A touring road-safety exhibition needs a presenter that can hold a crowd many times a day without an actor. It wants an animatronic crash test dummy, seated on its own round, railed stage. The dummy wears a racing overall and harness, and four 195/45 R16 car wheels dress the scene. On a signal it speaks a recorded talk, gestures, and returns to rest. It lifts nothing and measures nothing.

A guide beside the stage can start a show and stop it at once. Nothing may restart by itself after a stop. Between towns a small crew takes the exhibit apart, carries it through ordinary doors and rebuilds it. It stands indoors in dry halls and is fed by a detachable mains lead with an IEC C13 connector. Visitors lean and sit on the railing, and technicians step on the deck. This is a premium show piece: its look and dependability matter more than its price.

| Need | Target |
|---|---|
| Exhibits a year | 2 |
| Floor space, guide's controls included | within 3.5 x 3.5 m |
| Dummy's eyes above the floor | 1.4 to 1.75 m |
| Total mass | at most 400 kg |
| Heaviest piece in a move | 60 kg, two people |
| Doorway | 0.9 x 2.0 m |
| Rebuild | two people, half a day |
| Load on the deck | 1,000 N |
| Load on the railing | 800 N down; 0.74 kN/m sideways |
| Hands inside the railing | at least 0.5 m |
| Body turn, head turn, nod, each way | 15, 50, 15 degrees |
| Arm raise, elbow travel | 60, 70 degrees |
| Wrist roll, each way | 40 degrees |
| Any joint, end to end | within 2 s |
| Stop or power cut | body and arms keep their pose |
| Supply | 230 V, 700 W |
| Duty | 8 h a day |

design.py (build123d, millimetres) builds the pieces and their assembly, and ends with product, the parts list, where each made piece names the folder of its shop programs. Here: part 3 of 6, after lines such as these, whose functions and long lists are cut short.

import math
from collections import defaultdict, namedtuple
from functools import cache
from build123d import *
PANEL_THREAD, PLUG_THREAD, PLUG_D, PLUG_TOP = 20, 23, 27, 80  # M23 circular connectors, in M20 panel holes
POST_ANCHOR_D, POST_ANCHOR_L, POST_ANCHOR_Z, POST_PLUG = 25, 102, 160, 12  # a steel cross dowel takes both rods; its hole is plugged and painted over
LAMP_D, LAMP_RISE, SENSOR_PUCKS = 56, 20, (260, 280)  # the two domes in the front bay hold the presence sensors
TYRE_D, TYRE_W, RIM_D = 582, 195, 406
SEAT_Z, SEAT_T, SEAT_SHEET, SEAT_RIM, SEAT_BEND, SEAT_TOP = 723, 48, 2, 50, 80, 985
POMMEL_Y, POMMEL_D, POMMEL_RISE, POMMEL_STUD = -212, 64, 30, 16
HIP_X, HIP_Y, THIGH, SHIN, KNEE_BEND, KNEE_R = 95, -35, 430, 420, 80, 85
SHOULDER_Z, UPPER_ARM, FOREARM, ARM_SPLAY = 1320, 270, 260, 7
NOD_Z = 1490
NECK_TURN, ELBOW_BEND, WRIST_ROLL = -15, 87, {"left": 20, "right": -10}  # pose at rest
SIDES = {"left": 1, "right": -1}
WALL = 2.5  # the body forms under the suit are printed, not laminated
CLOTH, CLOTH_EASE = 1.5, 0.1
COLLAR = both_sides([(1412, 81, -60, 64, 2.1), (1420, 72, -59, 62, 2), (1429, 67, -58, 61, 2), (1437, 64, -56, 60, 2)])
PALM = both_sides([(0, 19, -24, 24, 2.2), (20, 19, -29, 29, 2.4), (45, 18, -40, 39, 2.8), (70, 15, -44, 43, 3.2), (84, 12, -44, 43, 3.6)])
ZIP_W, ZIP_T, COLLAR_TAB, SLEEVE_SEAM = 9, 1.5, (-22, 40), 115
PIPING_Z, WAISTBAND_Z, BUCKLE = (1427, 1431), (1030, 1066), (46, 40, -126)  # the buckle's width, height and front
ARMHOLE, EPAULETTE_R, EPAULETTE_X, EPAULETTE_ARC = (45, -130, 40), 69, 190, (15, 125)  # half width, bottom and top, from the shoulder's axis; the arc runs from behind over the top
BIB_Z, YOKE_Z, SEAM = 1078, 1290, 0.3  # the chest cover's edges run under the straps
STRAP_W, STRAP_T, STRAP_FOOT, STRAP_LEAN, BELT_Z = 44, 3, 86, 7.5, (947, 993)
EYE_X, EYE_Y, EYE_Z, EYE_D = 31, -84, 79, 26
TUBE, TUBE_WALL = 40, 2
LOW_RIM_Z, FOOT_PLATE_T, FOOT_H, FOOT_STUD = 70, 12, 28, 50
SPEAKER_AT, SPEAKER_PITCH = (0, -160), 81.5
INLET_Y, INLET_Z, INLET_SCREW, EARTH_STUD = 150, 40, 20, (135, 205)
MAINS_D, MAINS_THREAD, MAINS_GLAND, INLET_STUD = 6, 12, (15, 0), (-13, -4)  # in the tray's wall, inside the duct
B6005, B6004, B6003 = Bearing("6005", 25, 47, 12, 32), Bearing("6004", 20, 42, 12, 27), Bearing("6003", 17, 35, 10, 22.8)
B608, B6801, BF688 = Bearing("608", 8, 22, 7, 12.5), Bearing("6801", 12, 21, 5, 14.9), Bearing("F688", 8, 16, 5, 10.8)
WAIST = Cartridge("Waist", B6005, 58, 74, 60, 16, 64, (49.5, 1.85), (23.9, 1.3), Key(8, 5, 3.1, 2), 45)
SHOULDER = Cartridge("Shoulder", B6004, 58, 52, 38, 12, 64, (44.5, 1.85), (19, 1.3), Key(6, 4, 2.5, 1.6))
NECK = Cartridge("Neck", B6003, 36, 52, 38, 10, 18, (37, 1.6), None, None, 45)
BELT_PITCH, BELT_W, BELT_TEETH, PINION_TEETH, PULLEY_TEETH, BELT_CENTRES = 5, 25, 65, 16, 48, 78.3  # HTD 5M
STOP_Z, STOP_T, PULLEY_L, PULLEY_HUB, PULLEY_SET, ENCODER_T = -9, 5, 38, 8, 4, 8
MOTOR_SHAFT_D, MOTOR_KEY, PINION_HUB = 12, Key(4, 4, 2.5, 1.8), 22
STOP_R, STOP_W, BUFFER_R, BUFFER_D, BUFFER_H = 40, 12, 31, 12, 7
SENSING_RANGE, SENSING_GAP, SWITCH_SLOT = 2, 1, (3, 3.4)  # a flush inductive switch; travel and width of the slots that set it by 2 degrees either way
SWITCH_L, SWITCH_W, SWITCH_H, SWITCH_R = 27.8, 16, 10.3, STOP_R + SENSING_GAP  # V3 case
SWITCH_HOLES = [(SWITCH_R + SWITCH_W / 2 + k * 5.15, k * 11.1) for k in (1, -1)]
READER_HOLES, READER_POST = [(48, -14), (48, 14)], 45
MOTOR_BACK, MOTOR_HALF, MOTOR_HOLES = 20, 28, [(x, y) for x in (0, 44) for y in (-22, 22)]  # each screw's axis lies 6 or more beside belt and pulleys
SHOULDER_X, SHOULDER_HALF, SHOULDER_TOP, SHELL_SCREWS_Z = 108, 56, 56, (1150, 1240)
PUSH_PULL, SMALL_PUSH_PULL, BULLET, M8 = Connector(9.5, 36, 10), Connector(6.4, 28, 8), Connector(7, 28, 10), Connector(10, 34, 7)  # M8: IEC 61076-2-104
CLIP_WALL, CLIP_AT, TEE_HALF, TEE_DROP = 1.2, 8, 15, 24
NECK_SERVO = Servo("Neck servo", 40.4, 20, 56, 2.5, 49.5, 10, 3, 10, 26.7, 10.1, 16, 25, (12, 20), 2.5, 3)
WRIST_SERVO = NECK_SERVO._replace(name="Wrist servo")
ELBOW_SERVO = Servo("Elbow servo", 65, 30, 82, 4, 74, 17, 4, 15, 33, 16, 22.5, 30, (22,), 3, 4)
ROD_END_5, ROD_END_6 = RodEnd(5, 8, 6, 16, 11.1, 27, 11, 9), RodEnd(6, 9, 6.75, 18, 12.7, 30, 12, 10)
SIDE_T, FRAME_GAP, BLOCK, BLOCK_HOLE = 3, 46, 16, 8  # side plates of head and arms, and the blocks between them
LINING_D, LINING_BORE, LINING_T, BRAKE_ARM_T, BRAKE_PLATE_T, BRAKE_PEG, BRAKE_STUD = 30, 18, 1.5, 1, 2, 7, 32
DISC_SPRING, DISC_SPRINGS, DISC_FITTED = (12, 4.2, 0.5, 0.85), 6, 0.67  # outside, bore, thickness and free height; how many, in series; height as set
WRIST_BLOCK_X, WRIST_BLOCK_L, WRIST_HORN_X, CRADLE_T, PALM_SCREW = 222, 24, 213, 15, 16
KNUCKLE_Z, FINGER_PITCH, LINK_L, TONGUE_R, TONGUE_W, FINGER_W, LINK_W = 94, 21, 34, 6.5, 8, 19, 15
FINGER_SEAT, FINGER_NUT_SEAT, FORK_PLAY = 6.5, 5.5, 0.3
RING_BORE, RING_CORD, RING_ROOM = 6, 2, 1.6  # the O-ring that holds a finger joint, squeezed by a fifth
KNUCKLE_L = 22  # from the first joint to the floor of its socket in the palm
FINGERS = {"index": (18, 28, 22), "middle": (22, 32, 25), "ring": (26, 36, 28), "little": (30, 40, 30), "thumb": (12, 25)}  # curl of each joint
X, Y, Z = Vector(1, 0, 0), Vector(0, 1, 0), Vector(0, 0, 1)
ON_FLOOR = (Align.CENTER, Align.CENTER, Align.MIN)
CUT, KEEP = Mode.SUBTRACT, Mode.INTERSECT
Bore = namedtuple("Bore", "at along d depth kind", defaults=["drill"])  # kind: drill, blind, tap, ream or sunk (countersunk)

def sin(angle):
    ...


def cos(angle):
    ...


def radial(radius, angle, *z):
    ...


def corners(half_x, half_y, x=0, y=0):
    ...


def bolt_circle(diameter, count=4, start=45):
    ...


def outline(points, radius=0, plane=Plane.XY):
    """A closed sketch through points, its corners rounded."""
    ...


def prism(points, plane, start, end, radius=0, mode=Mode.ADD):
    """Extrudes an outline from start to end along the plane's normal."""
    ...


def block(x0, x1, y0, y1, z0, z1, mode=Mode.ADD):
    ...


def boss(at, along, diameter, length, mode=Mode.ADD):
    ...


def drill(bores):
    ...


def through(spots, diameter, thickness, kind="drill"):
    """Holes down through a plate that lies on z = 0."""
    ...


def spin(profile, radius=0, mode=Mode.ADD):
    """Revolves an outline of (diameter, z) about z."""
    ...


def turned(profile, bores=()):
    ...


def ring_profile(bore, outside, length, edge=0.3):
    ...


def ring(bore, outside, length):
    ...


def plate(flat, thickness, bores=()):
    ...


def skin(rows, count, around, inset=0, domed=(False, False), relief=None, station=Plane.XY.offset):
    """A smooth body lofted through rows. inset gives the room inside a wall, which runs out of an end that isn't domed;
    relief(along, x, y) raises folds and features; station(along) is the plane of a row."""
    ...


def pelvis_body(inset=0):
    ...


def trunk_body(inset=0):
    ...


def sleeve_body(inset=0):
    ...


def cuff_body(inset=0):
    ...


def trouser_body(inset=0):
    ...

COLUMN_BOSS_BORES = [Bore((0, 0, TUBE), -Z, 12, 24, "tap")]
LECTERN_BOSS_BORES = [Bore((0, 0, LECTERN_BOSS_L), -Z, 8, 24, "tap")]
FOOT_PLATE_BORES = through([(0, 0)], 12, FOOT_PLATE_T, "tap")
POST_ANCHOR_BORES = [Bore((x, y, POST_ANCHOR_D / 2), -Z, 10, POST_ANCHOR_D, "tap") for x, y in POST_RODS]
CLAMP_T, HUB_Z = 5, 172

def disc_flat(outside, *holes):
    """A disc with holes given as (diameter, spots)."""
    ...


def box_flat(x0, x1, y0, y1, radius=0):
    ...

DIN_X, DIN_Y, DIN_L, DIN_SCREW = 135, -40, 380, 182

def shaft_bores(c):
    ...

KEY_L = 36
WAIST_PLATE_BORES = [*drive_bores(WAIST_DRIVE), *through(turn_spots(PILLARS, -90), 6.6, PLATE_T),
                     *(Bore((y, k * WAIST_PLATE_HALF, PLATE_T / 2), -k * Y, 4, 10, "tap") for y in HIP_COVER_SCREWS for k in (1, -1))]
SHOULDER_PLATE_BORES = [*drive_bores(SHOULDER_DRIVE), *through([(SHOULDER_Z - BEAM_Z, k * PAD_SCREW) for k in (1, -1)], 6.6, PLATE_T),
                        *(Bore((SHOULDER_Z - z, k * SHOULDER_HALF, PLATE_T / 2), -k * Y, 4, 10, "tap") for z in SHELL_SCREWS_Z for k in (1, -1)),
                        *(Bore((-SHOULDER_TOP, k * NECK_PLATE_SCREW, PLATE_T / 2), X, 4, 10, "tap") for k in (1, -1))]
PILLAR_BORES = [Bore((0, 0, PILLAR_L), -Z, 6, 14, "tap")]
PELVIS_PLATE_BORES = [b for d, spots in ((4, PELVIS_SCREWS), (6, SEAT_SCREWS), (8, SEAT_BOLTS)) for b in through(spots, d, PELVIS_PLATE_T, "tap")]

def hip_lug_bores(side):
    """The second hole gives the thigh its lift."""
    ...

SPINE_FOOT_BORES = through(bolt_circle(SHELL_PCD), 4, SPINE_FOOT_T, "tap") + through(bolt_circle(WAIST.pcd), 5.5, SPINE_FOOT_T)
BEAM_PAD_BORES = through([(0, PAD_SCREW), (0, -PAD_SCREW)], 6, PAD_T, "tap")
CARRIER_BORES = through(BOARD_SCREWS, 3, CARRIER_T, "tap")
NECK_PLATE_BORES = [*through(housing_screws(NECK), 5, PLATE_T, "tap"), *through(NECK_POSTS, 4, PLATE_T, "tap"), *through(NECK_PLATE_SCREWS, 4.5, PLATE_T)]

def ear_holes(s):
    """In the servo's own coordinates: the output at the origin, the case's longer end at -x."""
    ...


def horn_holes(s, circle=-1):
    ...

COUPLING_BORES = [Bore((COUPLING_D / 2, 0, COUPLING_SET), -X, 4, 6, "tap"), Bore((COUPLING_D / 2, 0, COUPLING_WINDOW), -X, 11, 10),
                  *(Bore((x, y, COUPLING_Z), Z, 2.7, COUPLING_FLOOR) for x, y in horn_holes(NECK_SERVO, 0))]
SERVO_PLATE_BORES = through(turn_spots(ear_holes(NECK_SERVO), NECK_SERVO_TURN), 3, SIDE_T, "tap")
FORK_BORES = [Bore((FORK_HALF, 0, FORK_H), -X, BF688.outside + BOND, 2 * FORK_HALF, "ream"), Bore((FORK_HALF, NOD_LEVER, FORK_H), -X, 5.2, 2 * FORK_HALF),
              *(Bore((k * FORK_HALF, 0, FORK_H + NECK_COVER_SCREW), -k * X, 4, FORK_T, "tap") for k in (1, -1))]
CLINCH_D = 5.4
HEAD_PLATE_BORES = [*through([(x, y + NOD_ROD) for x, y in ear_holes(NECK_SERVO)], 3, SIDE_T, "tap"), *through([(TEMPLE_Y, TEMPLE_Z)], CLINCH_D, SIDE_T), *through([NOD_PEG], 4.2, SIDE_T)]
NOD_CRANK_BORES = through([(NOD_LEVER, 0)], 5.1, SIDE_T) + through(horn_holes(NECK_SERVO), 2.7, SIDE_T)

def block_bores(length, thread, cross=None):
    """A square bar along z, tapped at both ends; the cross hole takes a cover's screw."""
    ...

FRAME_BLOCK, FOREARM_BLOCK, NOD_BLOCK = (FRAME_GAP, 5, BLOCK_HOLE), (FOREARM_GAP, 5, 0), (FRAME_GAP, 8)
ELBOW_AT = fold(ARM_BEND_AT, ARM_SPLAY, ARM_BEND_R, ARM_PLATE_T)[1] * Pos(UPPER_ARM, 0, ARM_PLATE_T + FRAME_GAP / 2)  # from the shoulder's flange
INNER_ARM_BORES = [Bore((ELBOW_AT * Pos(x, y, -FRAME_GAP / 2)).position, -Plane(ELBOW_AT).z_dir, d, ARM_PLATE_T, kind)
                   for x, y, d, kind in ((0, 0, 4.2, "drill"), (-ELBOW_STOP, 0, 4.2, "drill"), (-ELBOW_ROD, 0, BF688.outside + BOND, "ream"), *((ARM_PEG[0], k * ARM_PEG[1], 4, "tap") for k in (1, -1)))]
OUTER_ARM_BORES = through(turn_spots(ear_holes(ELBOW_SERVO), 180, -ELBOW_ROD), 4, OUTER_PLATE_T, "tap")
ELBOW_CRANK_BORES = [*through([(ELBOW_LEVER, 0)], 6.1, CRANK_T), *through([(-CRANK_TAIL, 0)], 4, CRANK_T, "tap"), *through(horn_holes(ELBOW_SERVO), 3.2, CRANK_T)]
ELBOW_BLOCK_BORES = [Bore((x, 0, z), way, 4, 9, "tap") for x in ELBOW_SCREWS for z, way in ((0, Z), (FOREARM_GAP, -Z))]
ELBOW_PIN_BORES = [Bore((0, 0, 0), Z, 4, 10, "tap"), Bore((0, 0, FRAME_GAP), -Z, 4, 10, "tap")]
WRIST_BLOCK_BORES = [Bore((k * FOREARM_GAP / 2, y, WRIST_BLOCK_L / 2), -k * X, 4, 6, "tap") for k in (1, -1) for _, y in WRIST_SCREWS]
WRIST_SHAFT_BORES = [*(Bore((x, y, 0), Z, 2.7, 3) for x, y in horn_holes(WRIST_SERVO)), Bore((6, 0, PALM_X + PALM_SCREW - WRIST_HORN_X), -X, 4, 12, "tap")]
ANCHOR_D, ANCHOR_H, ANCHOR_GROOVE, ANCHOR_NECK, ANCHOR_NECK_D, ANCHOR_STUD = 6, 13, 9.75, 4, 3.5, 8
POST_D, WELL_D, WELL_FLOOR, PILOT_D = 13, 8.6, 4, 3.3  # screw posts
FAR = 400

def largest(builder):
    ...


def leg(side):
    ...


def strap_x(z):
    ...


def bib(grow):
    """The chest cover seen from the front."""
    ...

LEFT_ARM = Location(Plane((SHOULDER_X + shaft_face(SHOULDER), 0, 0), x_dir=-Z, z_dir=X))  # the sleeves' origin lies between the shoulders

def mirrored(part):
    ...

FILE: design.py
# ================================================================ the suit, drawn panel by panel as it lies on the forms
# A bought racing overall, which a costumier alters on the figure. It is parted and hemmed at waist and shoulders, so no cloth is fast to both sides of these joints.
# Its seat is cut out, and open-ended zips are set into the back and under the legs: each part goes on and off the rigid, bolted figure
def cloth(body):
    add(body(-CLOTH))
    add(body(-CLOTH_EASE), mode=CUT)


def cloth_armhole(z):
    """Passes over hand and arm, and leaves no cloth in the slot between trunk and arm"""
    half, low, high = ARMHOLE
    prism([(-half, z + low), (half, z + low), (half, z + high), (-half, z + high)], Plane.YZ, -EPAULETTE_X, EPAULETTE_X, half - 1, CUT)


def back_opening(mode, width=ZIP_W):
    block(-width / 2, width / 2, 0, FAR, 0, NOD_Z, mode)


def leg_opening(mode, at=Location()):
    """Under the thigh and behind the shin, from the seat's edge to the hem."""
    hem = (-THIGH - 2 * SHIN * cos(KNEE_BEND), -2 * SHIN * sin(KNEE_BEND))
    prism([(0, 0), (-THIGH, 0), hem, (0, hem[1])], Plane(at * Plane.YZ.location), -ZIP_W / 2, ZIP_W / 2, mode=mode)


def zip_in(panel, opening):
    with BuildPart() as tape:
        add(panel)
        opening(KEEP)
    return largest(tape)


@cache
def jacket_cloth():
    with BuildPart() as jacket:
        cloth(trunk_body)
        cloth_armhole(SHOULDER_Z)
    return jacket.part


def make_jacket():
    with BuildPart() as jacket:
        add(jacket_cloth())
        prism(bib(0), Plane.XZ, 0, FAR, mode=CUT)
        back_opening(CUT)
    return jacket.part


def make_back_zip():
    return zip_in(jacket_cloth(), back_opening)


def make_jacket_front():
    with BuildPart() as front:
        add(jacket_cloth())
        prism(bib(0), Plane.XZ, 0, FAR, mode=KEEP)
    return front.part


def make_zip():
    with BuildPart() as tape:
        add(trunk_body(-CLOTH - ZIP_T))
        block(-ZIP_W / 2, ZIP_W / 2, -FAR, 0, BIB_Z, NOD_Z, KEEP)
        add(trunk_body(-CLOTH), mode=CUT)
    return tape.part


def make_waistband():
    """Stitched on under the bib, from strap to strap."""
    low, high = WAISTBAND_Z
    with BuildPart() as tape:
        add(trunk_body(-CLOTH - ZIP_T))
        prism([(k * (strap_x(z) - STRAP_W / 2 - SEAM), z) for k, z in ((-1, low), (1, low), (1, high), (-1, high))], Plane.XZ, 0, FAR, mode=KEEP)
        add(trunk_body(-CLOTH), mode=CUT)
    return tape.part


def make_collar():
    with BuildPart() as collar:
        add(skin(COLLAR, 5, 20, -CLOTH))
        with BuildPart(mode=KEEP):  # its tab and its piping
            block(*COLLAR_TAB, -FAR, 0, COLLAR[0][0] + 3, COLLAR[-1][0] - 3)
            block(-FAR, FAR, -FAR, FAR, *PIPING_Z)
        add(skin(COLLAR, 5, 20))
        add(skin(COLLAR, 5, 20, 2 * CLOTH), mode=CUT)
        back_opening(CUT, 2 * SEAM)  # it parts above the back zip
    return collar.part


@cache
def make_left_sleeve():
    forearm = LEFT_ARM * ELBOW_AT * Rot(0, 0, -ELBOW_BEND) * Plane((0, 0, 0), x_dir=-Z, z_dir=X).location
    with BuildPart() as sleeve:
        add([sleeve_body(-CLOTH), forearm * cuff_body(-CLOTH)])
        add(sleeve_body(-CLOTH_EASE), mode=CUT)
        add(forearm * cuff_body(-CLOTH_EASE), mode=CUT)
        split(bisect_by=Plane(forearm).offset(SLEEVE_SEAM), keep=Keep.BOTTOM)
        cloth_armhole(0)  # its elastic hem hooks over the top of the arm's form
    return sleeve.part


def make_right_sleeve():
    return mirrored(make_left_sleeve())


def make_lower_sleeve():
    with BuildPart() as sleeve:
        cloth(cuff_body)
        split(bisect_by=Plane.XY.offset(SLEEVE_SEAM))
    return sleeve.part


@cache
def make_left_epaulette():
    """A stiffened wing, sewn to the jacket alone; the sleeve's head turns freely under it."""
    start, end = EPAULETTE_ARC
    with BuildPart() as wing:
        revolve(Rot(start, 0, 0) * box_flat(SHOULDER_X, EPAULETTE_X, EPAULETTE_R, EPAULETTE_R + CLOTH), Axis.X, end - start)
        for under in (strap_band(), trunk_body(-CLOTH)):
            add(Pos(0, 0, -SHOULDER_Z) * under, mode=CUT)
    return largest(wing)


def make_right_epaulette():
    return mirrored(make_left_epaulette())


@cache
def seat_cloth():
    with BuildPart() as hips:
        cloth(pelvis_body)
    return hips.part


def make_trouser_seat():
    """Open below, and wrapped round the pelvis from the front. Its waistband ends under the waist joint; unzipped, it bares both hip covers."""
    with BuildPart() as hips:
        add(seat_cloth())
        for side in SIDES:
            add(leg(side) * trouser_body(WALL), mode=CUT)
            leg_opening(CUT, leg(side))
        back_opening(CUT)
    return largest(hips)


def make_seat_zip():
    return zip_in(seat_cloth(), back_opening)


@cache
def leg_cloth(side):
    with BuildPart() as tube:
        cloth(trouser_body)
        add(leg(side).inverse() * pelvis_body(-CLOTH), mode=CUT)
    return largest(tube)


def trouser_leg(side):
    with BuildPart() as tube:
        add(leg_cloth(side))
        leg_opening(CUT)
    return largest(tube)


def make_left_leg_zip():
    return zip_in(leg_cloth("left"), leg_opening)


def make_right_leg_zip():
    return zip_in(leg_cloth("right"), leg_opening)


def make_left_trouser_leg():
    return trouser_leg("left")


def make_right_trouser_leg():
    return trouser_leg("right")


# ================================================================ hands
# A finger's joint turns about its z; x runs to the tip and +y is the side that it curls to.
def knuckle(finger, k=1):
    """The root of a finger on the palm, whose z runs to the fingers; the thumb lies at -y, the inside of the hand at k * x."""
    if finger == "thumb":
        along = Vector(k * 0.2, -0.6, 0.75).normalized()
        return Location(Plane((k * 8, -54.5, 56), x_dir=along, z_dir=along.cross(k * X)))
    row = list(FINGERS).index(finger)
    return Location(Plane((0, (row - 1.5) * FINGER_PITCH, KNUCKLE_Z), x_dir=Z, z_dir=k * Y))


def tongue(at):
    """Its square corner stops the next link when straight, its flank when bent square."""
    with BuildSketch() as flat:
        Circle(TONGUE_R)
        add(box_flat(-13, 0, -TONGUE_R, TONGUE_R))
        add(box_flat(0, TONGUE_R, -TONGUE_R, 0))
        Circle(1.6, mode=CUT)
    extrude(at * flat.sketch, amount=TONGUE_W / 2, both=True)
    boss(at.position + Z * (TONGUE_W / 2 + FORK_PLAY), -Z, RING_BORE + 2 * RING_CORD + 0.4, RING_ROOM, CUT)


def fork():
    """Two cheeks take a tongue and its O-ring between them; the screw's head and the nut lie sunk."""
    block(-10, TONGUE_R + 0.15, -12, 12, -TONGUE_W / 2 - 0.05, TONGUE_W / 2 + FORK_PLAY, CUT)
    Cylinder(1.6, FINGER_W, mode=CUT)
    boss((0, 0, FINGER_SEAT), Z, 6.3, FINGER_W, CUT)
    hexagon(5.8, -FINGER_W, -FINGER_NUT_SEAT, CUT)


@cache
def make_left_palm():
    with BuildPart() as palm:
        add(skin(PALM, 8, 24))
        thumb = Plane(knuckle("thumb"))
        add(Solid.make_cone(10, 14, 34, Plane(thumb.origin - thumb.x_dir * 10, z_dir=-thumb.x_dir)))
        for finger in FINGERS:
            with Locations(knuckle(finger)):
                Box(2 * KNUCKLE_L, 2 * TONGUE_R + 0.2, TONGUE_W + 0.2, mode=CUT)
        prism([(-7, 34), (7, 34), (22, 74), (-22, 74)], Plane.YZ, -30, -8, 5, CUT)  # window in the back of the hand
        spin([(0, 0), (13.2, 0), (12.2, 0.5), (12.2, 30), (0, 30)], mode=CUT)
        drill([Bore((0, 0, PALM_SCREW), X, 4.5, 30), Bore((12, 0, PALM_SCREW), X, WELL_D, 20)])
    return palm.part


def make_right_palm():
    return mirrored(make_left_palm())


def make_knuckle():
    with BuildPart() as root:
        tongue(Location())
        block(-KNUCKLE_L, -TONGUE_R, -TONGUE_R, TONGUE_R, -TONGUE_W / 2, TONGUE_W / 2)
        chamfer(root.edges().group_by(Axis.X)[0], 0.7)
    return root.part


def make_finger_link():
    with BuildPart() as link:
        Cylinder(8.5, FINGER_W)
        chamfer(link.edges().filter_by(GeomType.CIRCLE), 1)
        block(0, LINK_L - 10, -TONGUE_R, TONGUE_R, -LINK_W / 2, LINK_W / 2)
        tongue(Pos(LINK_L, 0, 0))
        fork()
    return link.part


def make_finger_pad():
    with BuildPart() as pad:
        with BuildSketch(Plane.YZ.offset(10)):
            RectangleRounded(18.5, 20, 5)
        extrude(amount=LINK_L - 20)
        chamfer(pad.edges().group_by(Axis.X)[0] + pad.edges().group_by(Axis.X)[-1], 0.7)
        Box(2 * LINK_L, 2 * TONGUE_R + 0.2, LINK_W + 0.2, mode=CUT)
    return pad.part


def make_finger_tip():
    with BuildPart() as tip:
        Cylinder(8.5, FINGER_W)
        chamfer(tip.edges().filter_by(GeomType.CIRCLE), 1)
        block(0, 11, -TONGUE_R, TONGUE_R, -6, 6)
        with BuildSketch():
            with BuildLine():
                Polyline((28, 0), (10, 0), (10, 9), (20, 8))
                RadiusArc((20, 8), (28, 0), 8)
            make_face()
        revolve(axis=Axis.X)
        fork()
    return tip.part


# ================================================================ bought parts, modelled simply
HEAD_D = {2: 3.8, 2.5: 4.5, 3: 5.5, 4: 7, 5: 8.5, 6: 10, 8: 13}
ACROSS_FLATS = {3: 5.5, 4: 7, 5: 8, 6: 10, 8: 13, 10: 16, 12: 18}
NUT_H = {3: 2.4, 4: 3.2, 5: 4.7, 6: 5.2, 8: 6.8, 10: 8.4, 12: 10.8}
LOCK_NUT_H = {3: 4, 4: 5, 5: 6.2, 6: 7, 8: 9.2, 10: 11.4}
WASHERS = {3: (3.2, 7, 0.5), 8: (8.4, 16, 1.6), 10: (10.5, 20, 2), 12: (13, 24, 2.5)}


def hexagon(across, z0, z1, mode=Mode.ADD):
    prism([radial(across / math.sqrt(3), 60 * k) for k in range(6)], Plane.XY, z0, z1, mode=mode)


def shank(d, length):
    return [(0, -length), (0.76 * d, -length), (d, 0.12 * d - length), (d, 0)]


def make_cap_screw(d, length):
    with BuildPart() as screw:
        spin([*shank(d, length), (HEAD_D[d], 0), (HEAD_D[d], d), (0, d)])
        hexagon(0.8 * d, 0.45 * d, d, CUT)
    return screw.part


def make_button_screw(d, length):
    head = (1.9 if d < 6 else 1.75) * d
    with BuildPart() as screw:
        spin([*shank(d, length), (head, 0), (head, 0.08 * d), (0.905 * head, 0.22 * d), (0.8 * d, 0.55 * d), (0, 0.55 * d)])
        hexagon(0.6 * d, 0.2 * d, d, CUT)
    return screw.part


def make_bolt(d, length):
    with BuildPart() as bolt:
        spin([*shank(d, length), (0, 0)])
        hexagon(ACROSS_FLATS[d], 0, {5: 3.5, 8: 5.3, 10: 6.4, 12: 7.5}[d])
    return bolt.part


def make_set_screw(d, length):
    with BuildPart() as screw:
        spin([*shank(d, length), (0, 0)])
        hexagon(d / 2, -0.6 * d, 0, CUT)
    return screw.part


def make_tapping_screw(d, length):
    return turned([(0, -length), (0.2 * d, -length), (d, 0.8 * d - length), (d, 0), (1.9 * d, 0), (1.9 * d, 0.48 * d), (1.25 * d, 0.83 * d), (0, 0.83 * d)])


def make_wood_screw(d, length):
    return turned([(0, -length), (0.3, -length), (d, 1.2 * d - length), (d, -d / 2), (2 * d, 0), (0, 0)])


def make_rod(d, length):
    return turned([*shank(d, length), (0, 0)])


def make_sunk_screw(d, length):
    with BuildPart() as screw:
        spin([*shank(d, length)[:-1], (d, -0.62 * d), (2.24 * d, 0), (0, 0)])
        hexagon(0.65 * d, -0.4 * d, 0, CUT)
    return screw.part


def make_skirt_screw():
    return make_wood_screw(4.2, 16)


def make_friction_ring():
    with BuildPart() as piece:
        Torus((RING_BORE + RING_CORD) / 2, RING_CORD / 2)
    return piece.part


def make_clinch_nut():
    return turned([(4, -0.9), (CLINCH_D, -0.9), (CLINCH_D, 0), (7.9, 0), (7.9, 2), (4, 2)])


def parallel_key(c):
    with BuildPart() as key:
        Box(KEY_L, c.key.width, c.key.height, align=ON_FLOOR)
    return key.part

def make_waist_key():
    return parallel_key(WAIST)


def make_shoulder_key():
    return parallel_key(SHOULDER)


def make_nut(d):
    with BuildPart() as nut:
        hexagon(ACROSS_FLATS[d], 0, NUT_H[d])
        Hole(d / 2)
    return nut.part


def make_thin_nut(d):
    with BuildPart() as nut:
        hexagon(ACROSS_FLATS[d], 0, d / 2)
        Hole(d / 2)
    return nut.part


def make_lock_nut(d):
    with BuildPart() as nut:
        hexagon(ACROSS_FLATS[d], 0, NUT_H[d])
        spin([(0, NUT_H[d]), (0.94 * ACROSS_FLATS[d], NUT_H[d]), (0.8 * ACROSS_FLATS[d], LOCK_NUT_H[d]), (0, LOCK_NUT_H[d])])
        Hole(d / 2)
    return nut.part


def make_washer(d):
    return ring(*WASHERS[d])


def make_sleeve(d, length):
    return ring(d + 0.2, d + 3, length)


def make_shim():
    return ring(8.1, 10.5, 1)


def make_standoff(d, length):
    """Male below z = 0, female at the top."""
    with BuildPart() as standoff:
        hexagon(ACROSS_FLATS[d], 0, length)
        spin([*shank(d, 6), (0, 0)])
        boss((0, 0, length), -Z, d, 7, CUT)
    return standoff.part


def make_cable_bush(d, length):
    """Slit, to go round leads that are already in."""
    with BuildPart() as bush:
        spin([(d - 2, -length), (d - 0.6, -length), (d - 0.1, 0.6 - length), (d - 0.1, 0), (d + 2.5, 0), (d + 2.5, 1), (d - 1, 1), (d - 2, 0.5)])
        block(0, d, -0.25, 0.25, -length, 1, CUT)
    return bush.part


def make_line_socket(c):
    """The live half; it mates at z = 0, and its lead comes from -z."""
    return turned([(0, -c.length), (c.d - 3, -c.length), (c.d, 6 - c.length), (c.d, 0), (c.d - 2, 0), (c.d - 2, -c.nose), (0, -c.nose)])


def make_line_plug(c):
    tail = c.length - c.nose
    return turned([(0, 1 - c.nose), (c.d - 2, 1 - c.nose), (c.d - 2, 0), (c.d, 0), (c.d, tail - 6), (c.d - 3, tail), (0, tail)])


def make_lamp_tee():
    """Hangs from a lamp's stem at z = 0; the supply comes in at +x and goes on at -x."""
    with BuildPart() as tee:
        block(-TEE_HALF, TEE_HALF, -6, 6, -TEE_DROP - 6, -TEE_DROP + 6)
        fillet(tee.edges().filter_by(Axis.X), 2)
        boss((0, 0, 0), -Z, M8.d, TEE_DROP)
        boss((TEE_HALF, 0, -TEE_DROP), X, 8, M8.nose - 1)
        drill([Bore((0, 0, 0), -Z, 8, M8.nose), Bore((-TEE_HALF, 0, -TEE_DROP), X, 8, M8.nose)])
    return tee.part


def make_plug_clip(d, height):
    """Self-adhesive; a connector that lies along x snaps in from above."""
    with BuildPart() as clip:
        extrude(box_flat(-6, 6, -5, 5, 1), amount=CLIP_WALL, dir=Z)
        block(-3, 3, -0.8, 0.8, 0, height)
        boss((-3, 0, height), X, d + 2 * CLIP_WALL, 6)
        boss((-3, 0, height), X, d, 6, CUT)
        block(-3, 3, -0.43 * d, 0.43 * d, height, height + d, CUT)
    return clip.part


LUG_SHEET, LUG_REACH, LUG_BARREL, TOOTHED_T = 0.8, 11, 8, 0.6


def make_earth_lug():
    with BuildPart() as lug:
        with BuildSketch():
            Circle(5)
            with Locations((LUG_REACH / 2, 0)):
                SlotCenterToCenter(LUG_REACH, 5.5)
            Circle(5.3 / 2, mode=CUT)
        extrude(amount=LUG_SHEET)
        boss((LUG_REACH, 0, 0), Z, 4.5, LUG_BARREL)
    return lug.part


def make_toothed_lock_washer():
    return ring(5.3, 10, TOOTHED_T)


def make_cable_saddle():
    """Self-adhesive; the cables run along x."""
    with BuildPart() as saddle:
        prism([(-10.5, 0), (10.5, 0), (10.5, 15), (-10.5, 15)], Plane.YZ, -2.5, 2.5, 2)
        extrude(box_flat(-9, 9, -10.5, 10.5, 2), amount=1.2, dir=Z)
        prism([(-9.3, 1.5), (9.3, 1.5), (9.3, 13.8), (-9.3, 13.8)], Plane.YZ, -3, 3, 1, CUT)
    return saddle.part


def make_spring_anchor():
    low, high = ANCHOR_GROOVE - ANCHOR_NECK / 2, ANCHOR_GROOVE + ANCHOR_NECK / 2
    return turned([*shank(4, ANCHOR_STUD), (ANCHOR_D, 0), (ANCHOR_D, low), (ANCHOR_NECK_D, low), (ANCHOR_NECK_D, high), (ANCHOR_D, high), (ANCHOR_D, ANCHOR_H), (0, ANCHOR_H)])


def make_buffer():
    """Sits on a steel sleeve, under the head of its screw."""
    return ring(9, BUFFER_D, BUFFER_H)


def make_elbow_buffer():
    return ring(B608.bore, BUFFER_D, FRAME_GAP - 1)


def make_brake_lining():
    return ring(LINING_BORE, LINING_D, LINING_T)


def make_disc_spring():
    """Drawn as pressed; it stands on its outer edge."""
    outside, bore, thickness, _ = DISC_SPRING
    land, rise = 0.8, DISC_FITTED - thickness
    return turned([(bore, rise), (outside - land, 0), (outside, 0), (outside, thickness), (bore + land, DISC_FITTED), (bore, DISC_FITTED)])


def make_inner_ring(b):
    return ring(b.bore, b.inner, b.width)


def make_outer_ring(b):
    flange = [(b.outside + 2, 0), (b.outside + 2, 1), (b.outside, 1)] if b is BF688 else [(b.outside, 0)]
    race = b.outside - (b.inner - b.bore)
    return turned([(b.inner + 0.04, 0.3), (race, 0.3), (race, 0), *flange, (b.outside, b.width), (race, b.width), (race, b.width - 0.3), (b.inner + 0.04, b.width - 0.3)])


def circlip(groove, out):
    """Sprung into its groove; it thins towards its lugs, which stand outward (1) or inward (-1)."""
    seat = groove[0] / 2
    eyes = [(seat + 1.7 * out - 0.5, y) for y in (-3.8, 3.8)]
    with BuildSketch() as flat:
        with Locations((-0.5 * (out > 0), 0)):
            Circle(seat + 2.1 * (out > 0))
        with Locations((0.7 * (out < 0), 0)):
            Circle(seat - 3.3 * (out < 0), mode=CUT)
        with Locations(*eyes):
            Circle(2)
        Circle(seat, mode=CUT if out > 0 else KEEP)
        with Locations(*eyes):
            Circle(1, mode=CUT)
        add(box_flat(0, 2 * seat, -1.9, 1.9), mode=CUT)
    return plate(flat.sketch, groove[1] - 0.1)


def make_bore_circlip(c):
    return circlip(c.bore_groove, -1)


def make_shaft_circlip(c):
    return circlip(c.shaft_groove, 1)


def make_gear_motor():
    """The mounting face lies on z = 0 and the motor at +x."""
    with BuildPart() as motor:
        extrude(box_flat(-MOTOR_BACK, 50, -MOTOR_HALF, MOTOR_HALF, 8), amount=44, dir=Z)
        boss((50, 0, 22.5), X, 42, 66)
        boss((116, 0, 22.5), X, 14, 4)
        boss((0, 0, 0), -Z, 18, 6)
        boss((0, 0, -6), Z, MOTOR_SHAFT_D + 0.1, 44, CUT)
        drill([Bore((x, y, 0), Z, 5, 10) for x, y in MOTOR_HOLES])
    return motor.part


def make_gear_motor_shaft():
    with BuildPart() as piece:
        spin([*shank(MOTOR_SHAFT_D, 52), (MOTOR_SHAFT_D, 38), (0, 38)])
        block(0, MOTOR_SHAFT_D / 2 + MOTOR_KEY.height - MOTOR_KEY.in_shaft, -MOTOR_KEY.width / 2, MOTOR_KEY.width / 2, -46, -14)  # its key
    return piece.part


def pitch_radius(teeth):
    return teeth * BELT_PITCH / (2 * math.pi)


def timing_pulley(teeth, bore, hub, key, set_screw=X):
    """The hub's face lies on z = 0 and the teeth below it."""
    tips = 2 * pitch_radius(teeth) - 1.14
    with BuildPart() as pulley:
        spin([(bore, 0), (hub, 0), (hub, -PULLEY_HUB), (tips + 5, -PULLEY_HUB), (tips + 5, -PULLEY_HUB - 1.5), (tips, -PULLEY_HUB - 1.5), (tips, 1.5 - PULLEY_L),
              (tips + 5, 1.5 - PULLEY_L), (tips + 5, -PULLEY_L), (bore, -PULLEY_L)])
        with BuildSketch(Plane.XY.offset(1.5 - PULLEY_L)):
            with PolarLocations(tips / 2 - 0.55, teeth):
                Circle(1.6)
        extrude(amount=PULLEY_L - PULLEY_HUB - 3, mode=CUT)
        block(0, bore / 2 + key.in_hub, -key.width / 2, key.width / 2, -PULLEY_L, 0, CUT)
        boss((0, 0, -PULLEY_SET), set_screw, 4, hub, CUT)
    return pulley.part


def make_motor_pulley():
    return timing_pulley(PINION_TEETH, MOTOR_SHAFT_D, PINION_HUB, MOTOR_KEY, -Y)


def make_waist_pulley():
    return timing_pulley(PULLEY_TEETH, WAIST.bearing.bore, 42, WAIST.key)


def make_shoulder_pulley():
    return timing_pulley(PULLEY_TEETH, SHOULDER.bearing.bore, 38, SHOULDER.key)


def make_timing_belt():
    """Round the large pulley at the origin; its teeth aren't drawn"""
    large, small = pitch_radius(PULLEY_TEETH), pitch_radius(PINION_TEETH)
    touch = math.degrees(math.acos((large - small) / BELT_CENTRES))
    with BuildPart() as belt:
        for out, mode in ((1.17, Mode.ADD), (-0.57, CUT)):
            (x0, y0), (x1, y1) = radial(large + out, touch), radial(small + out, touch)
            with BuildSketch():
                with BuildLine():
                    ThreePointArc((x0, y0), (-large - out, 0), (x0, -y0))
                    Line((x0, -y0), (BELT_CENTRES + x1, -y1))
                    ThreePointArc((BELT_CENTRES + x1, -y1), (BELT_CENTRES + small + out, 0), (BELT_CENTRES + x1, y1))
                    Line((BELT_CENTRES + x1, y1), (x0, y0))
                make_face()
            extrude(amount=BELT_W / 2, both=True, mode=mode)
    return belt.part


def encoder_ring(c):
    return turned(ring_profile(c.bearing.bore, 48, ENCODER_T), [Bore((0, 0, ENCODER_T / 2), X, 4, 30)])


def make_waist_encoder_ring():
    return encoder_ring(WAIST)


def make_shoulder_encoder_ring():
    return encoder_ring(SHOULDER)


def make_encoder_reader():
    return plate(box_flat(24.3, 54, -18, 18, 2), 10, through(READER_HOLES, 3.4, 10))


def make_limit_switch():
    """Drawn about the joint's axis; it senses the steel stop arm across a gap, and nothing touches it."""
    with BuildPart() as switch:
        extrude(box_flat(SWITCH_R, SWITCH_R + SWITCH_W, -SWITCH_L / 2, SWITCH_L / 2, 2), amount=SWITCH_H, dir=Z)
        drill(through(SWITCH_HOLES, 3.1, SWITCH_H))
    return switch.part


def servo_case(s):
    """The ears' underside lies on z = 0."""
    middle = s.axis - s.length / 2
    with BuildPart() as case:
        extrude(Pos(0, 0, -s.down) * box_flat(s.axis - s.length, s.axis, -s.width / 2, s.width / 2, 1.5), amount=s.up + s.down, dir=Z)
        extrude(box_flat(middle - s.ears / 2, middle + s.ears / 2, -s.width / 2, s.width / 2, 2), amount=s.ear_t, dir=Z)
        boss((0, 0, s.up), Z, 0.65 * s.width, 1.6)
        boss((s.axis, 0, 5 - s.down), X, 5, 0.2)
        drill([Bore((0, 0, s.up - 4), Z, 6.1, 10), *through(ear_holes(s), s.screw + 0.4, s.ear_t)])
    return case.part


def servo_output(s):
    with BuildPart() as output:
        spin([(0, s.up - 4), (6, s.up - 4), (6, s.horn - 4), (s.horn_d, s.horn - 4), (s.horn_d, s.horn), (0, s.horn)])
        drill([Bore((x, y, s.horn), -Z, s.horn_screw, 4) for circle in range(len(s.horn_pcd)) for x, y in horn_holes(s, circle)])
    return output.part


def make_rod_end(e):
    """The bolt runs along z and the shank along +x."""
    with BuildPart() as end:
        Cylinder(e.eye / 2, e.eye_w)
        boss((e.eye / 2 - 1.5, 0, 0), X, e.eye_w - 0.5, 10)
        boss((e.reach, 0, 0), -X, e.shank, e.thread + 2)
        Sphere(e.ball / 2 + 0.03, mode=CUT)
        boss((e.reach, 0, 0), -X, e.bore, e.thread, CUT)
    return end.part


def make_rod_end_ball(e):
    with BuildPart() as ball:
        Sphere(e.ball / 2)
        Box(2 * e.ball, 2 * e.ball, e.ball_w, mode=KEEP)
        Hole(e.bore / 2)
    return ball.part


def make_levelling_foot():
    with BuildPart() as foot:
        spin([(0, 0), (50, 0), (50, 4), (22, 17), (12, 17), (12, FOOT_H + FOOT_STUD), (0, FOOT_H + FOOT_STUD)])
        hexagon(17, FOOT_H - 7, FOOT_H)
    return foot.part


STEM_L = 68


def dome(diameter, rise, stem=STEM_L, plug=True):
    """A dome on an M10 stem. A lamp's or sensor's stem ends in an M8 plug, which passes the deck and the nut."""
    with BuildPart() as lamp:
        with BuildSketch(Plane.XZ):
            with BuildLine():
                Polyline((0, rise + 3), (0, -stem), (5, -stem), (5, 0), (diameter / 2, 0), (diameter / 2, 3))
                RadiusArc((0, rise + 3), (diameter / 2, 3), (diameter ** 2 / 4 + rise ** 2) / (2 * rise))
            make_face()
        revolve()
        if plug:
            boss((0, 0, -stem), -Z, 8, M8.nose - 1)
    return lamp.part


def make_deck_lamp():
    return dome(LAMP_D, LAMP_RISE)


def make_presence_sensor():
    return dome(LAMP_D, LAMP_RISE)


def make_pommel():
    return dome(POMMEL_D, POMMEL_RISE, POMMEL_STUD, False)


def make_eye():
    with BuildPart() as eye:
        with BuildSketch(Plane.XZ):
            with BuildLine():
                Polyline((0, 9), (0, -4), (EYE_D / 2, -4), (EYE_D / 2, 0), (EYE_D / 2 - 2.7, 0), (EYE_D / 2 - 2.7, 3))
                RadiusArc((0, 9), (EYE_D / 2 - 2.7, 3), 12)
            make_face()
        revolve()
    return eye.part


def make_tyre():
    half = [(RIM_D, 22), (RIM_D + 36, 12), (RIM_D + 76, 0), (TYRE_D - 56, 0), (TYRE_D, 24)]
    with BuildPart() as tyre:
        with BuildSketch(Plane.XZ) as wall:
            add(outline([(d / 2, z) for d, z in half] + [(d / 2, TYRE_W - z) for d, z in half[::-1]]))
            fillet(wall.vertices().filter_by_position(Axis.X, RIM_D / 2 + 30, TYRE_D), 30)
            with Locations(*[(TYRE_D / 2, TYRE_W / 2 + z) for z in (-48, -16, 16, 48)]):  # tread grooves
                Rectangle(14, 7, mode=CUT)
        revolve()
        with Locations((0, 0, 18), (0, 0, TYRE_W - 18)), PolarLocations(TYRE_D / 2, 60):  # sipes in the shoulders
            Box(24, 4, 36, mode=CUT)
    return tyre.part


def make_wheel_rim():
    lip, top = RIM_D + 36, TYRE_W
    with BuildPart() as rim:
        spin([(RIM_D - 10, 18), (lip, 5), (lip, 12), (RIM_D, 22), (RIM_D, top - 22), (lip, top - 12), (lip, top - 3), (lip - 14, top - 3), (RIM_D - 20, top - 18),
              (150, top - 8), (128, HUB_Z), (57, HUB_Z), (57, HUB_Z - 30), (150, HUB_Z - 30), (200, top - 32), (RIM_D - 10, top - 38)])
        with BuildSketch(Plane.XY.offset(top / 2)):
            with PolarLocations(0, 6):
                add(outline([(82, -14), (172, -62), (184, 0), (172, 62), (82, 14)], 9))
        extrude(amount=top, mode=CUT)
        drill([Bore((x, y, top), -Z, 15, 60) for x, y in bolt_circle(100)])  # PCD 4 x 100
    return rim.part


def make_post_plug():
    return plate(disc_flat(POST_ANCHOR_D), POST_PLUG)


def make_rim_plug():
    with BuildPart() as plug:
        with BuildSketch(Plane.XZ):
            with BuildLine():
                bore = SEAT_RIM / 2 - TUBE_WALL - 0.1
                Polyline((0, 14), (0, -15), (bore - 1, -15), (bore, -13), (bore, 0), (SEAT_RIM / 2, 0))
                RadiusArc((0, 14), (SEAT_RIM / 2, 0), 30)
            make_face()
        revolve()
    return plug.part


@cache
def strap_band():
    with BuildPart() as webbing:
        add(trunk_body(-CLOTH - STRAP_T))
        prism([(strap_x(z) + side * STRAP_W / 2, z) for side, z in ((-1, BELT_Z[1]), (1, BELT_Z[1]), (1, 1420), (-1, 1420))], Plane.XZ, -FAR, FAR, mode=KEEP)
    return webbing.part


@cache
def make_left_strap():
    with BuildPart() as webbing:
        add(strap_band())
        add(trunk_body(-CLOTH), mode=CUT)
    return webbing.part


def make_right_strap():
    return mirrored(make_left_strap())


def make_lap_belt():
    with BuildPart() as webbing:
        add(trunk_body(-CLOTH - STRAP_T))
        block(-FAR, FAR, -FAR, FAR, *BELT_Z, KEEP)
        add(trunk_body(-CLOTH), mode=CUT)
    return webbing.part


def fitting(x, z, width, height, front, lean=0):
    """A buckle or adjuster that lies on the webbing and faces as the chest does."""
    with BuildPart() as piece:
        with Locations(Pos(x, front - CLOTH, z) * Rot(0, 0, lean) * Rot(-90, 0, 0)):
            Box(width, height, 30, align=ON_FLOOR)
            fillet(piece.edges(), 3)
            Box(width - 16, height - 18, 4, mode=CUT)
        add(trunk_body(-CLOTH - STRAP_T), mode=CUT)
    return largest(piece)


ADJUSTER_Z, KEEPER_Z = 1322, 1255


def make_buckle():
    return fitting(0, sum(BELT_Z) / 2, *BUCKLE)


def make_buckle_case():
    return fitting(BUCKLE[0], sum(BELT_Z) / 2, *BUCKLE)


def make_left_adjuster():
    return fitting(strap_x(ADJUSTER_Z) + 4, ADJUSTER_Z, 56, 46, -104, 24)


def make_right_adjuster():
    return mirrored(make_left_adjuster())


def make_left_keeper():
    return fitting(strap_x(KEEPER_Z) + 3, KEEPER_Z, 54, 26, -112, 22)


def make_right_keeper():
    return mirrored(make_left_keeper())


def cased_unit(u):
    """A cased electrical unit on z = 0, with a row of screw terminals at +x."""
    with BuildPart() as unit:
        Box(u.length, u.width, u.height, align=ON_FLOOR)
        block(u.length / 2 - 14, u.length, -u.width, u.width, u.height / 2, u.height, CUT)
        with Locations((u.length / 2 - 7, 0, u.height / 2)), GridLocations(1, 9.5, 1, int(u.width / 11)):
            Cylinder(3, 2, align=ON_FLOOR)
        with Locations((-7, 0, u.height)), GridLocations(10, 1, int(u.length / 16), 1):
            Box(3, u.width - 16, 3, mode=CUT)
        drill([Bore((x, y, 0), Z, u.screw, 5) for x, y in u.holes])
    return unit.part


DIN_SECTION = [(-13.5, 0), (13.5, 0), (13.5, 6.5), (17.5, 6.5), (17.5, 7.5), (-17.5, 7.5), (-17.5, 6.5), (-13.5, 6.5)]  # EN 60715 TH35
# Width, height, places on the rail. Mains keeps to one end, 22 from the first low-voltage device.
DIN_DEVICES = {"Terminal row": (75, 45, -134), "Safety relay": (22.5, 100, -82), "Fuse row": (50, 45, -43), "Contactor": (45, 85, 7, 54), "Mains terminals": (32, 45, 115), "Breaker": (36, 70, 152)}


def make_din_rail():
    with BuildPart() as rail:
        prism(DIN_SECTION, Plane.XZ, -DIN_L / 2, DIN_L / 2)
        block(-12.5, 12.5, -DIN_L, DIN_L, 1, 10, CUT)
        drill(through([(0, -DIN_SCREW), (0, DIN_SCREW)], 4.5, 1))
    return rail.part


def din_device(width, height, *_):
    with BuildPart() as device:
        prism([(-40, 3), (40, 3), (40, height - 18), (22, height - 18), (22, height), (-22, height), (-22, height - 18), (-40, height - 18)], Plane.XZ, -width / 2, width / 2, 1.5)
        prism(DIN_SECTION, Plane.XZ, -width, width, mode=CUT)
    return device.part


def make_mains_inlet():
    with BuildPart() as inlet:
        prism([(-25.75, -15.5), (0, -27), (25.75, -15.5), (25.75, 15.5), (0, 27), (-25.75, 15.5)], Plane.XY, 0, 3, 3)
        extrude(box_flat(-23.5, 23.5, -13.5, 13.5, 2.5), amount=30, dir=-Z)
        block(-21, -5, -12, 12, -14, 3, CUT)
        block(9, 21, -10, 10, 3, 6)
        with Locations((0, -INLET_SCREW, 3), (0, INLET_SCREW, 3)):
            CounterSinkHole(1.7, 3.36, 3, 90)
    return inlet.part


BARREL, CONTACTS_DEEP = [(0, -19), (21, -19), (21, -14), (22, -14), (22, 0), (29.5, 0), (29.5, 11)], {"Stop": 47, "Start": 52, "Reset": 45}


def make_stop_button():
    return turned([*BARREL, (20, 11), (20, 20), (40, 22), (40, 33), (26, 39), (0, 39)])


def make_start_button():
    return turned([*BARREL, (23.5, 11), (23.5, 10), (22.5, 10), (22.5, 11), (0, 11)])


def make_reset_button():
    """Drawn with its key in."""
    with BuildPart() as lock:
        spin([*BARREL, (19, 11), (19, 19), (0, 19)])
        prism([(-4, 17), (4, 17), (11, 27), (11, 42), (-11, 42), (-11, 27)], Plane.XZ, -1, 1, 3)
    return lock.part


def contact_block(deep):
    """Clips on the button's barrel, behind the panel."""
    with BuildPart() as contacts:
        extrude(Pos(0, 0, -14) * box_flat(-15, 15, -15, 15, 2), amount=7, dir=-Z)
        block(-10, 10, -19, 19, -deep, -21)
        boss((0, 0, -19), Z, 21, 5, CUT)
    return contacts.part


def make_stop_contacts():
    return contact_block(CONTACTS_DEEP["Stop"])


def make_start_contacts():
    return contact_block(CONTACTS_DEEP["Start"])


def make_reset_contacts():
    return contact_block(CONTACTS_DEEP["Reset"])


def make_button_nut():
    return ring(22, 29, 6)


def make_loom_socket():
    return turned([(0, -14), (PANEL_THREAD, -14), (PANEL_THREAD, 0), (PLUG_D, 0), (PLUG_D, 3), (PLUG_THREAD, 3), (PLUG_THREAD, 20), (0, 20)])


def make_loom_plug():
    """Drawn in its socket's coordinates, with its coupling ring screwed home."""
    return turned([(0, 20), (PLUG_THREAD, 20), (PLUG_THREAD, 10), (PLUG_D, 10), (PLUG_D, 34), (PLUG_D - 2, 34), (PLUG_D - 2, PLUG_TOP - 12), (17, PLUG_TOP), (0, PLUG_TOP)])


LOOM_D, GLAND_THREAD, GLAND_H = 12, 14, 22


def make_cable_gland():
    with BuildPart() as gland:
        spin([(0, -GLAND_THREAD), (PANEL_THREAD, -GLAND_THREAD), (PANEL_THREAD, GLAND_H - 4), (LOOM_D + 3, GLAND_H), (0, GLAND_H)])
        hexagon(24, 0, 4)
        hexagon(22, 8, GLAND_H - 6)
        Hole(LOOM_D / 2)
    return gland.part


MAINS_GLAND_THREAD, MAINS_GLAND_H = 8, 19


def make_mains_gland():
    with BuildPart() as gland:
        spin([(0, -MAINS_GLAND_THREAD), (MAINS_THREAD, -MAINS_GLAND_THREAD), (MAINS_THREAD, MAINS_GLAND_H - 3), (MAINS_D + 3, MAINS_GLAND_H), (0, MAINS_GLAND_H)])
        hexagon(15, 0, 4)
        hexagon(15, 7, MAINS_GLAND_H - 4)
        Hole(MAINS_D / 2)
    return gland.part


def make_mains_gland_nut():
    with BuildPart() as nut:
        hexagon(15, 0, 3)
        Hole(MAINS_THREAD / 2)
    return nut.part


def make_socket_nut():
    with BuildPart() as nut:
        hexagon(24, 0, 4)
        Hole(PANEL_THREAD / 2)
    return nut.part


def make_loudspeaker():
    with BuildPart() as speaker:
        extrude(box_flat(-51, 51, -51, 51, 12), amount=3, dir=-Z)
        spin([(0, -3), (92, -3), (54, -21), (60, -21), (60, -37), (0, -37)])
        block(-40, -26, -5, 5, -22, -21)  # terminals
        spin([(0, 0), (88, 0), (28, -16), (0, -11)], mode=CUT)
        drill([Bore((x, y, 0), -Z, 4.5, 3) for x, y in corners(SPEAKER_PITCH / 2, SPEAKER_PITCH / 2)])
    return speaker.part


# ================================================================ list of pieces
PIECES = {}
STEEL, STRONG_STEEL, SHEET_STEEL, SHAFT_STEEL, ALU, BENT_ALU = "mild steel S235", "structural steel S355", "steel DC01", "steel C45", "aluminium 6061-T6", "aluminium 5052-H32"
YELLOW, BLACK, NAVY, SUIT, WHITE, CREAM = "#f5b400 paint", "#262224 paint", "#15275f paint", "#0a86bd fabric", "#ece7e4 paint", "#ebe3cd paint"
FRAME_PAINT, SILVER, DRUM_GREY, RUST, ZINC = "#1c1c1c paint", "#c4c2c6 paint", "#3a3840 paint", "#a8492c paint", "zinc steel"
COARSE = {2: 0.4, 2.5: 0.45, 3: 0.5, 4: 0.7, 5: 0.8, 6: 1, 8: 1.25, 10: 1.5, 12: 1.75}
STANDARDS = {"Cap screw": "ISO4762", "Button screw": "ISO7380", "Bolt": "ISO4017", "Set screw": "ISO4026", "Tapping screw": "TAPPING", "Wood screw": "WOOD", "Rod": "ROD",
             "Sunk screw": "ISO10642", "Nut": "ISO4032", "Thin nut": "ISO4035", "Lock nut": "ISO10511", "Washer": "ISO7089"}


def thread(at, along, d, depth, male=False, pitch=None):
    return {"male": male, "d": d, "pitch": pitch or COARSE[d], "from": list(Vector(at)), "to": list(Vector(at) + along * depth)}


def made(material, finish, *names):
    """A name may come with the piece's bores, of which the tapped ones are its threads."""
    for name, bores in [(n, []) if isinstance(n, str) else n for n in names]:
        taps = [thread(*b[:4]) for b in bores if b.kind == "tap"]
        PIECES[name] = {"folder": name.lower().replace(" ", "_"), "material": material, "finish": finish, **({"threads": taps} if taps else {})}


def bought(name, sold_as, material, finish, grams, threads=(), **words):
    PIECES[name] = {"bought": sold_as, "material": material, "finish": finish, "grams": grams, **({"threads": list(threads)} if threads else {}), **words}


made(STEEL, FRAME_PAINT, "Spoke", "Tie", "Mid spoke", "Outer leg", "Inner leg", "Hoop", ("Foot plate", FOOT_PLATE_BORES), "Column", "Foot flange", "Seat flange",
     ("Pelvis plate", PELVIS_PLATE_BORES), ("Pillar", PILLAR_BORES), "Hip tube", "Thigh tube", "Shin tube", "Spine", "Shoulder beam", ("Spine foot", SPINE_FOOT_BORES), ("Beam pad", BEAM_PAD_BORES))
made(STEEL, FRAME_PAINT, "Post stub", "Crush tube", ("Column boss", COLUMN_BOSS_BORES), ("Lectern boss", LECTERN_BOSS_BORES))
made(STRONG_STEEL, FRAME_PAINT, ("Left hip lug", hip_lug_bores("left")), ("Right hip lug", hip_lug_bores("right")))
made(STRONG_STEEL, ZINC, "Waist stop arm", "Shoulder stop arm", "Tension cam")
made("plywood", BLACK, "Front wide panel", "Front narrow panel", "Rear wide panel", "Rear narrow panel")
made("plywood", YELLOW, "Left wide panel", "Left narrow panel", "Right wide panel", "Right narrow panel", "Lectern cheek", "Lectern back", "Lectern apron", "Lectern top")
made("plywood", NAVY, "Skirt", "Service skirt", "Lectern skirt")
made("MDF", YELLOW, "Post", "Puck")
made(SHEET_STEEL, NAVY, "Hatch")
made(SHEET_STEEL, DRUM_GREY, "Drum")
made(STEEL, SILVER, "Rail", "Drum ring", "Drum lid", "Rear lid")
made(STEEL, RUST, "Seat", "Seat rim", "Seat spacer")
made("galvanised steel DX51D", ZINC, "Tray", "Runner", "Socket plate", "Inlet plate")
made(STEEL, ZINC, "Wheel clamp", "Post liner", ("Post anchor", POST_ANCHOR_BORES), "Inlet duct", "Brake plate", ("Elbow crank", ELBOW_CRANK_BORES))
made("stainless steel 304", "steel", "Brake arm")
made(SHAFT_STEEL, "blackened steel", "Waist bush", "Shoulder bush", "Elbow bush", "Crank journal", ("Elbow pin", ELBOW_PIN_BORES), ("Wrist shaft", WRIST_SHAFT_BORES))
made(ALU, "aluminium", ("Waist plate", WAIST_PLATE_BORES), ("Shoulder plate", SHOULDER_PLATE_BORES), ("Neck plate", NECK_PLATE_BORES), ("Board carrier", CARRIER_BORES),
     ("Neck coupling", COUPLING_BORES), ("Neck servo plate", SERVO_PLATE_BORES), ("Nod crank", NOD_CRANK_BORES), ("Frame block", block_bores(*FRAME_BLOCK)),
     ("Forearm block", block_bores(*FOREARM_BLOCK)), ("Nod block", block_bores(*NOD_BLOCK)), ("Outer arm plate", OUTER_ARM_BORES), "Forearm plate",
     ("Elbow block", ELBOW_BLOCK_BORES), "Elbow spacer", ("Wrist block", WRIST_BLOCK_BORES), "Wrist spacer")
made(ALU, "black anodised aluminium", ("Head plate", HEAD_PLATE_BORES))
made(BENT_ALU, "black anodised aluminium", ("Neck fork", FORK_BORES))
made(BENT_ALU, "aluminium", ("Inner arm plate", INNER_ARM_BORES))
made("spring steel", "steel", "Elbow spring", "Nod spring")
made("FR4", "green plastic", "Servo board")
made("PA12", "#0a86bd plastic", "Pelvis shell", "Left hip cover", "Right hip cover", "Left thigh shell", "Right thigh shell", "Knee shell", "Shin shell", "Waist shell", "Back shell",
     "Left sleeve front", "Left sleeve back", "Right sleeve front", "Right sleeve back", "Forearm top shell", "Forearm bottom shell")
made("PA12", WHITE, "Face mask", "Shoe", "Left palm", "Right palm")
made("rubber", "black rubber", "Sole")
made("PA12", CREAM, "Skull")
made("PA12", BLACK, "Neck cover")
made("PA12", "#c9b445 plastic", "Temple cap")
made("PA12", "black plastic", "Knuckle", "Finger link")
made("PA12", "white plastic", "Chest cover", "Finger pad", "Finger tip", "Wrist cradle")

for c in (WAIST, SHOULDER, NECK):
    made(ALU, "aluminium", f"{c.name} housing", f"{c.name} spacer")
    made(SHAFT_STEEL, "blackened steel", (f"{c.name} shaft", shaft_bores(c)))
    bought(f"{c.name} bore circlip", f"bore circlip DIN 472 {c.bearing.outside} x {c.bore_groove[1] - 0.1:g}", "spring steel", "blackened steel", (c.bearing.outside - 26) // 3, flexible=True)
for b in (B6005, B6004, B6003, B608, B6801):
    PIECES[f"Bearing {b.code} inner"] = PIECES[f"Bearing {b.code} outer"] = {"bought": f"BEARING {b.code}"}
bought("Bearing F688 inner", "flanged ball bearing F688-2RS, 8 x 16 x 5", "bearing steel", "steel", 1.5)
bought("Bearing F688 outer", "flanged ball bearing F688-2RS, 8 x 16 x 5", "bearing steel", "steel", 3)

GEAR_MOTOR = f"worm gear motor 24 V 40 W, 100:1, 30 rpm, 5.5 N m, 11 N m peak, keyed shaft {MOTOR_SHAFT_D} mm in two ball bearings"
bought("Gear motor", GEAR_MOTOR, "zinc alloy", "zinc alloy", 780, [thread((x, y, 0), Z, 5, 10) for x, y in MOTOR_HOLES])
bought("Gear motor shaft", GEAR_MOTOR, "steel", "steel", 48)
bought("Motor pulley", f"timing pulley HTD 5M, 16 teeth, {BELT_W} mm belt, bore {MOTOR_SHAFT_D}, keyway", "steel", "blackened steel", 90,
       [thread((0, -MOTOR_SHAFT_D / 2, -PULLEY_SET), -Y, 4, (PINION_HUB - MOTOR_SHAFT_D) / 2)])
# The joint's 30 N m peak pulls 785 N. The high-power grade bears 36 N for each mm of width, 900 N here; the pull bends the motor's shaft with 143 MPa.
bought("Timing belt", f"timing belt HTD 5M, high-power grade, {BELT_W} wide, endless, {BELT_TEETH * BELT_PITCH} long, {BELT_TEETH} teeth", "rubber", "black rubber", 28, flexible=True)
ENCODER = "absolute magnetic ring encoder 48, SSI, 5 V"
bought("Encoder reader", ENCODER, "zinc die casting", "zinc", 32)
for c, hub in ((WAIST, 21), (SHOULDER, 19)):
    r = c.bearing.bore / 2
    bought(f"{c.name} pulley", f"timing pulley HTD 5M, 48 teeth, {BELT_W} mm belt, bore {c.bearing.bore}, keyway", "aluminium", "aluminium", 335, [thread((r + c.key.in_hub, 0, -PULLEY_SET), X, 4, hub - r - c.key.in_hub)])
    bought(f"{c.name} key", f"low parallel key DIN 6885-3 B, {c.key.width} x {c.key.height} x {KEY_L}", "steel C45", "steel", round(0.00785 * c.key.width * c.key.height * KEY_L, 1))
    bought(f"{c.name} encoder ring", ENCODER, "steel", "blackened steel", 85, [thread((r, 0, ENCODER_T / 2), X, 4, 24 - r)])
    bought(f"{c.name} shaft circlip", f"shaft circlip DIN 471 {c.bearing.bore} x 1.2", "spring steel", "blackened steel", 1.5)
bought("Limit switch", f"inductive proximity switch in V3 case, flush, range {SENSING_RANGE} mm, PNP normally closed, 24 V", "PBT", "black plastic", 8)
bought("Buffer", f"polyurethane buffer tube {BUFFER_D} x 9, cut {BUFFER_H} long", "TPU", "black rubber", 0.4)
bought("Elbow buffer", f"polyurethane buffer tube {BUFFER_D} x {B608.bore}, 95 Shore A, cut {FRAME_GAP - 1} long", "TPU", "black rubber", 3.4)
bought("Brake lining", f"friction washer {LINING_D} x {LINING_BORE} x {LINING_T}, organic brake lining", "phenolic laminate", "#4a4038 plastic", 1.2)
bought("Disc spring", "disc spring DIN 2093 {} x {} x {}, free height {}".format(*DISC_SPRING), "spring steel", "blackened steel", 0.4)
PIECES["Friction ring"], PIECES["Clinch nut"] = {"bought": f"ORING {RING_BORE}x{RING_CORD}"}, {"bought": "CLINCH M4"}
bought("Skirt screw", "countersunk tapping screw ISO 7050 4.2 x 16, head painted", "steel", NAVY, 1.4, [thread((0, 0, -2.1), -Z, 4.2, 13.9, True, -1.4)])
bought("Rail screw", "countersunk socket screw M8 x 90, class 8.8, head painted", "steel", YELLOW, 38, [thread((0, 0, -5), -Z, 8, 85, True)])
for s, size, grams in ((NECK_SERVO, "standard size, 12 V, 6 N m and 3 A", 80), (WRIST_SERVO, "standard size, 12 V, 3 N m and 1.5 A", 64), (ELBOW_SERVO, "65 x 30, 12 V, 15 N m and 7.5 A", 165)):
    sold_as = f"serial bus hobby servo {size} at stall, steel gears, position and current feedback, with disc horn"
    bought(f"{s.name} case", sold_as, "aluminium", "black plastic", grams)
    bought(f"{s.name} output", sold_as, "aluminium", "aluminium", 8, [thread((x, y, s.horn), -Z, s.horn_screw, 4) for n in range(len(s.horn_pcd)) for x, y in horn_holes(s, n)])
for e, grams in ((ROD_END_5, 12), (ROD_END_6, 18)):
    bought(f"Rod end M{e.bore}", f"female rod end M{e.bore}, right-hand", "zinc steel", ZINC, grams, [thread((e.reach, 0, 0), -X, e.bore, e.thread)])
    bought(f"Rod end ball M{e.bore}", f"female rod end M{e.bore}, right-hand", "bearing steel", "chrome", 4)
bought("Spring anchor", "spring anchor post 6 x 13 with groove and head, stud M4", "stainless steel", "steel", 3, [thread((0, 0, 0), -Z, 4, ANCHOR_STUD, True)])
bought("Earth lug", "crimp ring terminal M5, upright barrel, for 1.5 mm2 earth wire", "copper", "tin", 1.4)

bought("Toothed lock washer", "toothed lock washer DIN 6797 A 5.3", "spring steel", ZINC, 0.25)
bought("Cable saddle", "self-adhesive cable saddle 18 x 12", "PA6", "white plastic", 0.8)
bought("Shim", "bearing shim ring 8 x 10.5 x 1", "steel", "steel", 0.3)
bought("Levelling foot", "steel levelling foot, stud M12 x 50, plate 50", "steel", ZINC, 84, [thread((0, 0, FOOT_H), Z, 12, FOOT_STUD, True)])
STEM_THREADS = [thread((0, 0, 0), -Z, 10, STEM_L, True), thread((0, 0, -STEM_L), -Z, 8, M8.nose - 1, True, 1)]
bought("Deck lamp", "domed LED deck lamp 56, 12 V 1 W, stem M10 with M8 plug, 3 poles", "PC", "#4a3b30 plastic", 60, STEM_THREADS)
bought("Presence sensor", "domed PIR presence sensor 56, smoked lens, 24 V, stem M10 with M8 plug, 4 poles", "HDPE", "#4a3b30 plastic", 60, STEM_THREADS)
bought("Lamp tee", "T connector M8, 3 poles of 4 A, with coupling rings", "PA6", "black plastic", 12,
       [thread((0, 0, 0), -Z, 8, M8.nose, pitch=1), thread((-TEE_HALF, 0, -TEE_DROP), X, 8, M8.nose, pitch=1), thread((TEE_HALF, 0, -TEE_DROP), X, 8, M8.nose - 1, True, 1)])
for name, poles in (("Lamp", 3), ("Sensor", 4), ("Stop", 5), ("Start", 6), ("Reset", 8)):  # none fits another's place
    bought(f"{name} socket", f"keyed cable socket M8 with coupling ring, {poles} poles", "PA6", "black plastic", 6, [thread((0, 0, 0), -Z, 8, M8.nose, pitch=1)])
    if name != "Sensor":
        bought(f"{name} plug", f"keyed cable plug M8 with coupling screw, {poles} poles", "PA6", "black plastic", 6, [thread((0, 0, 0), -Z, 8, M8.nose - 1, True, 1)])
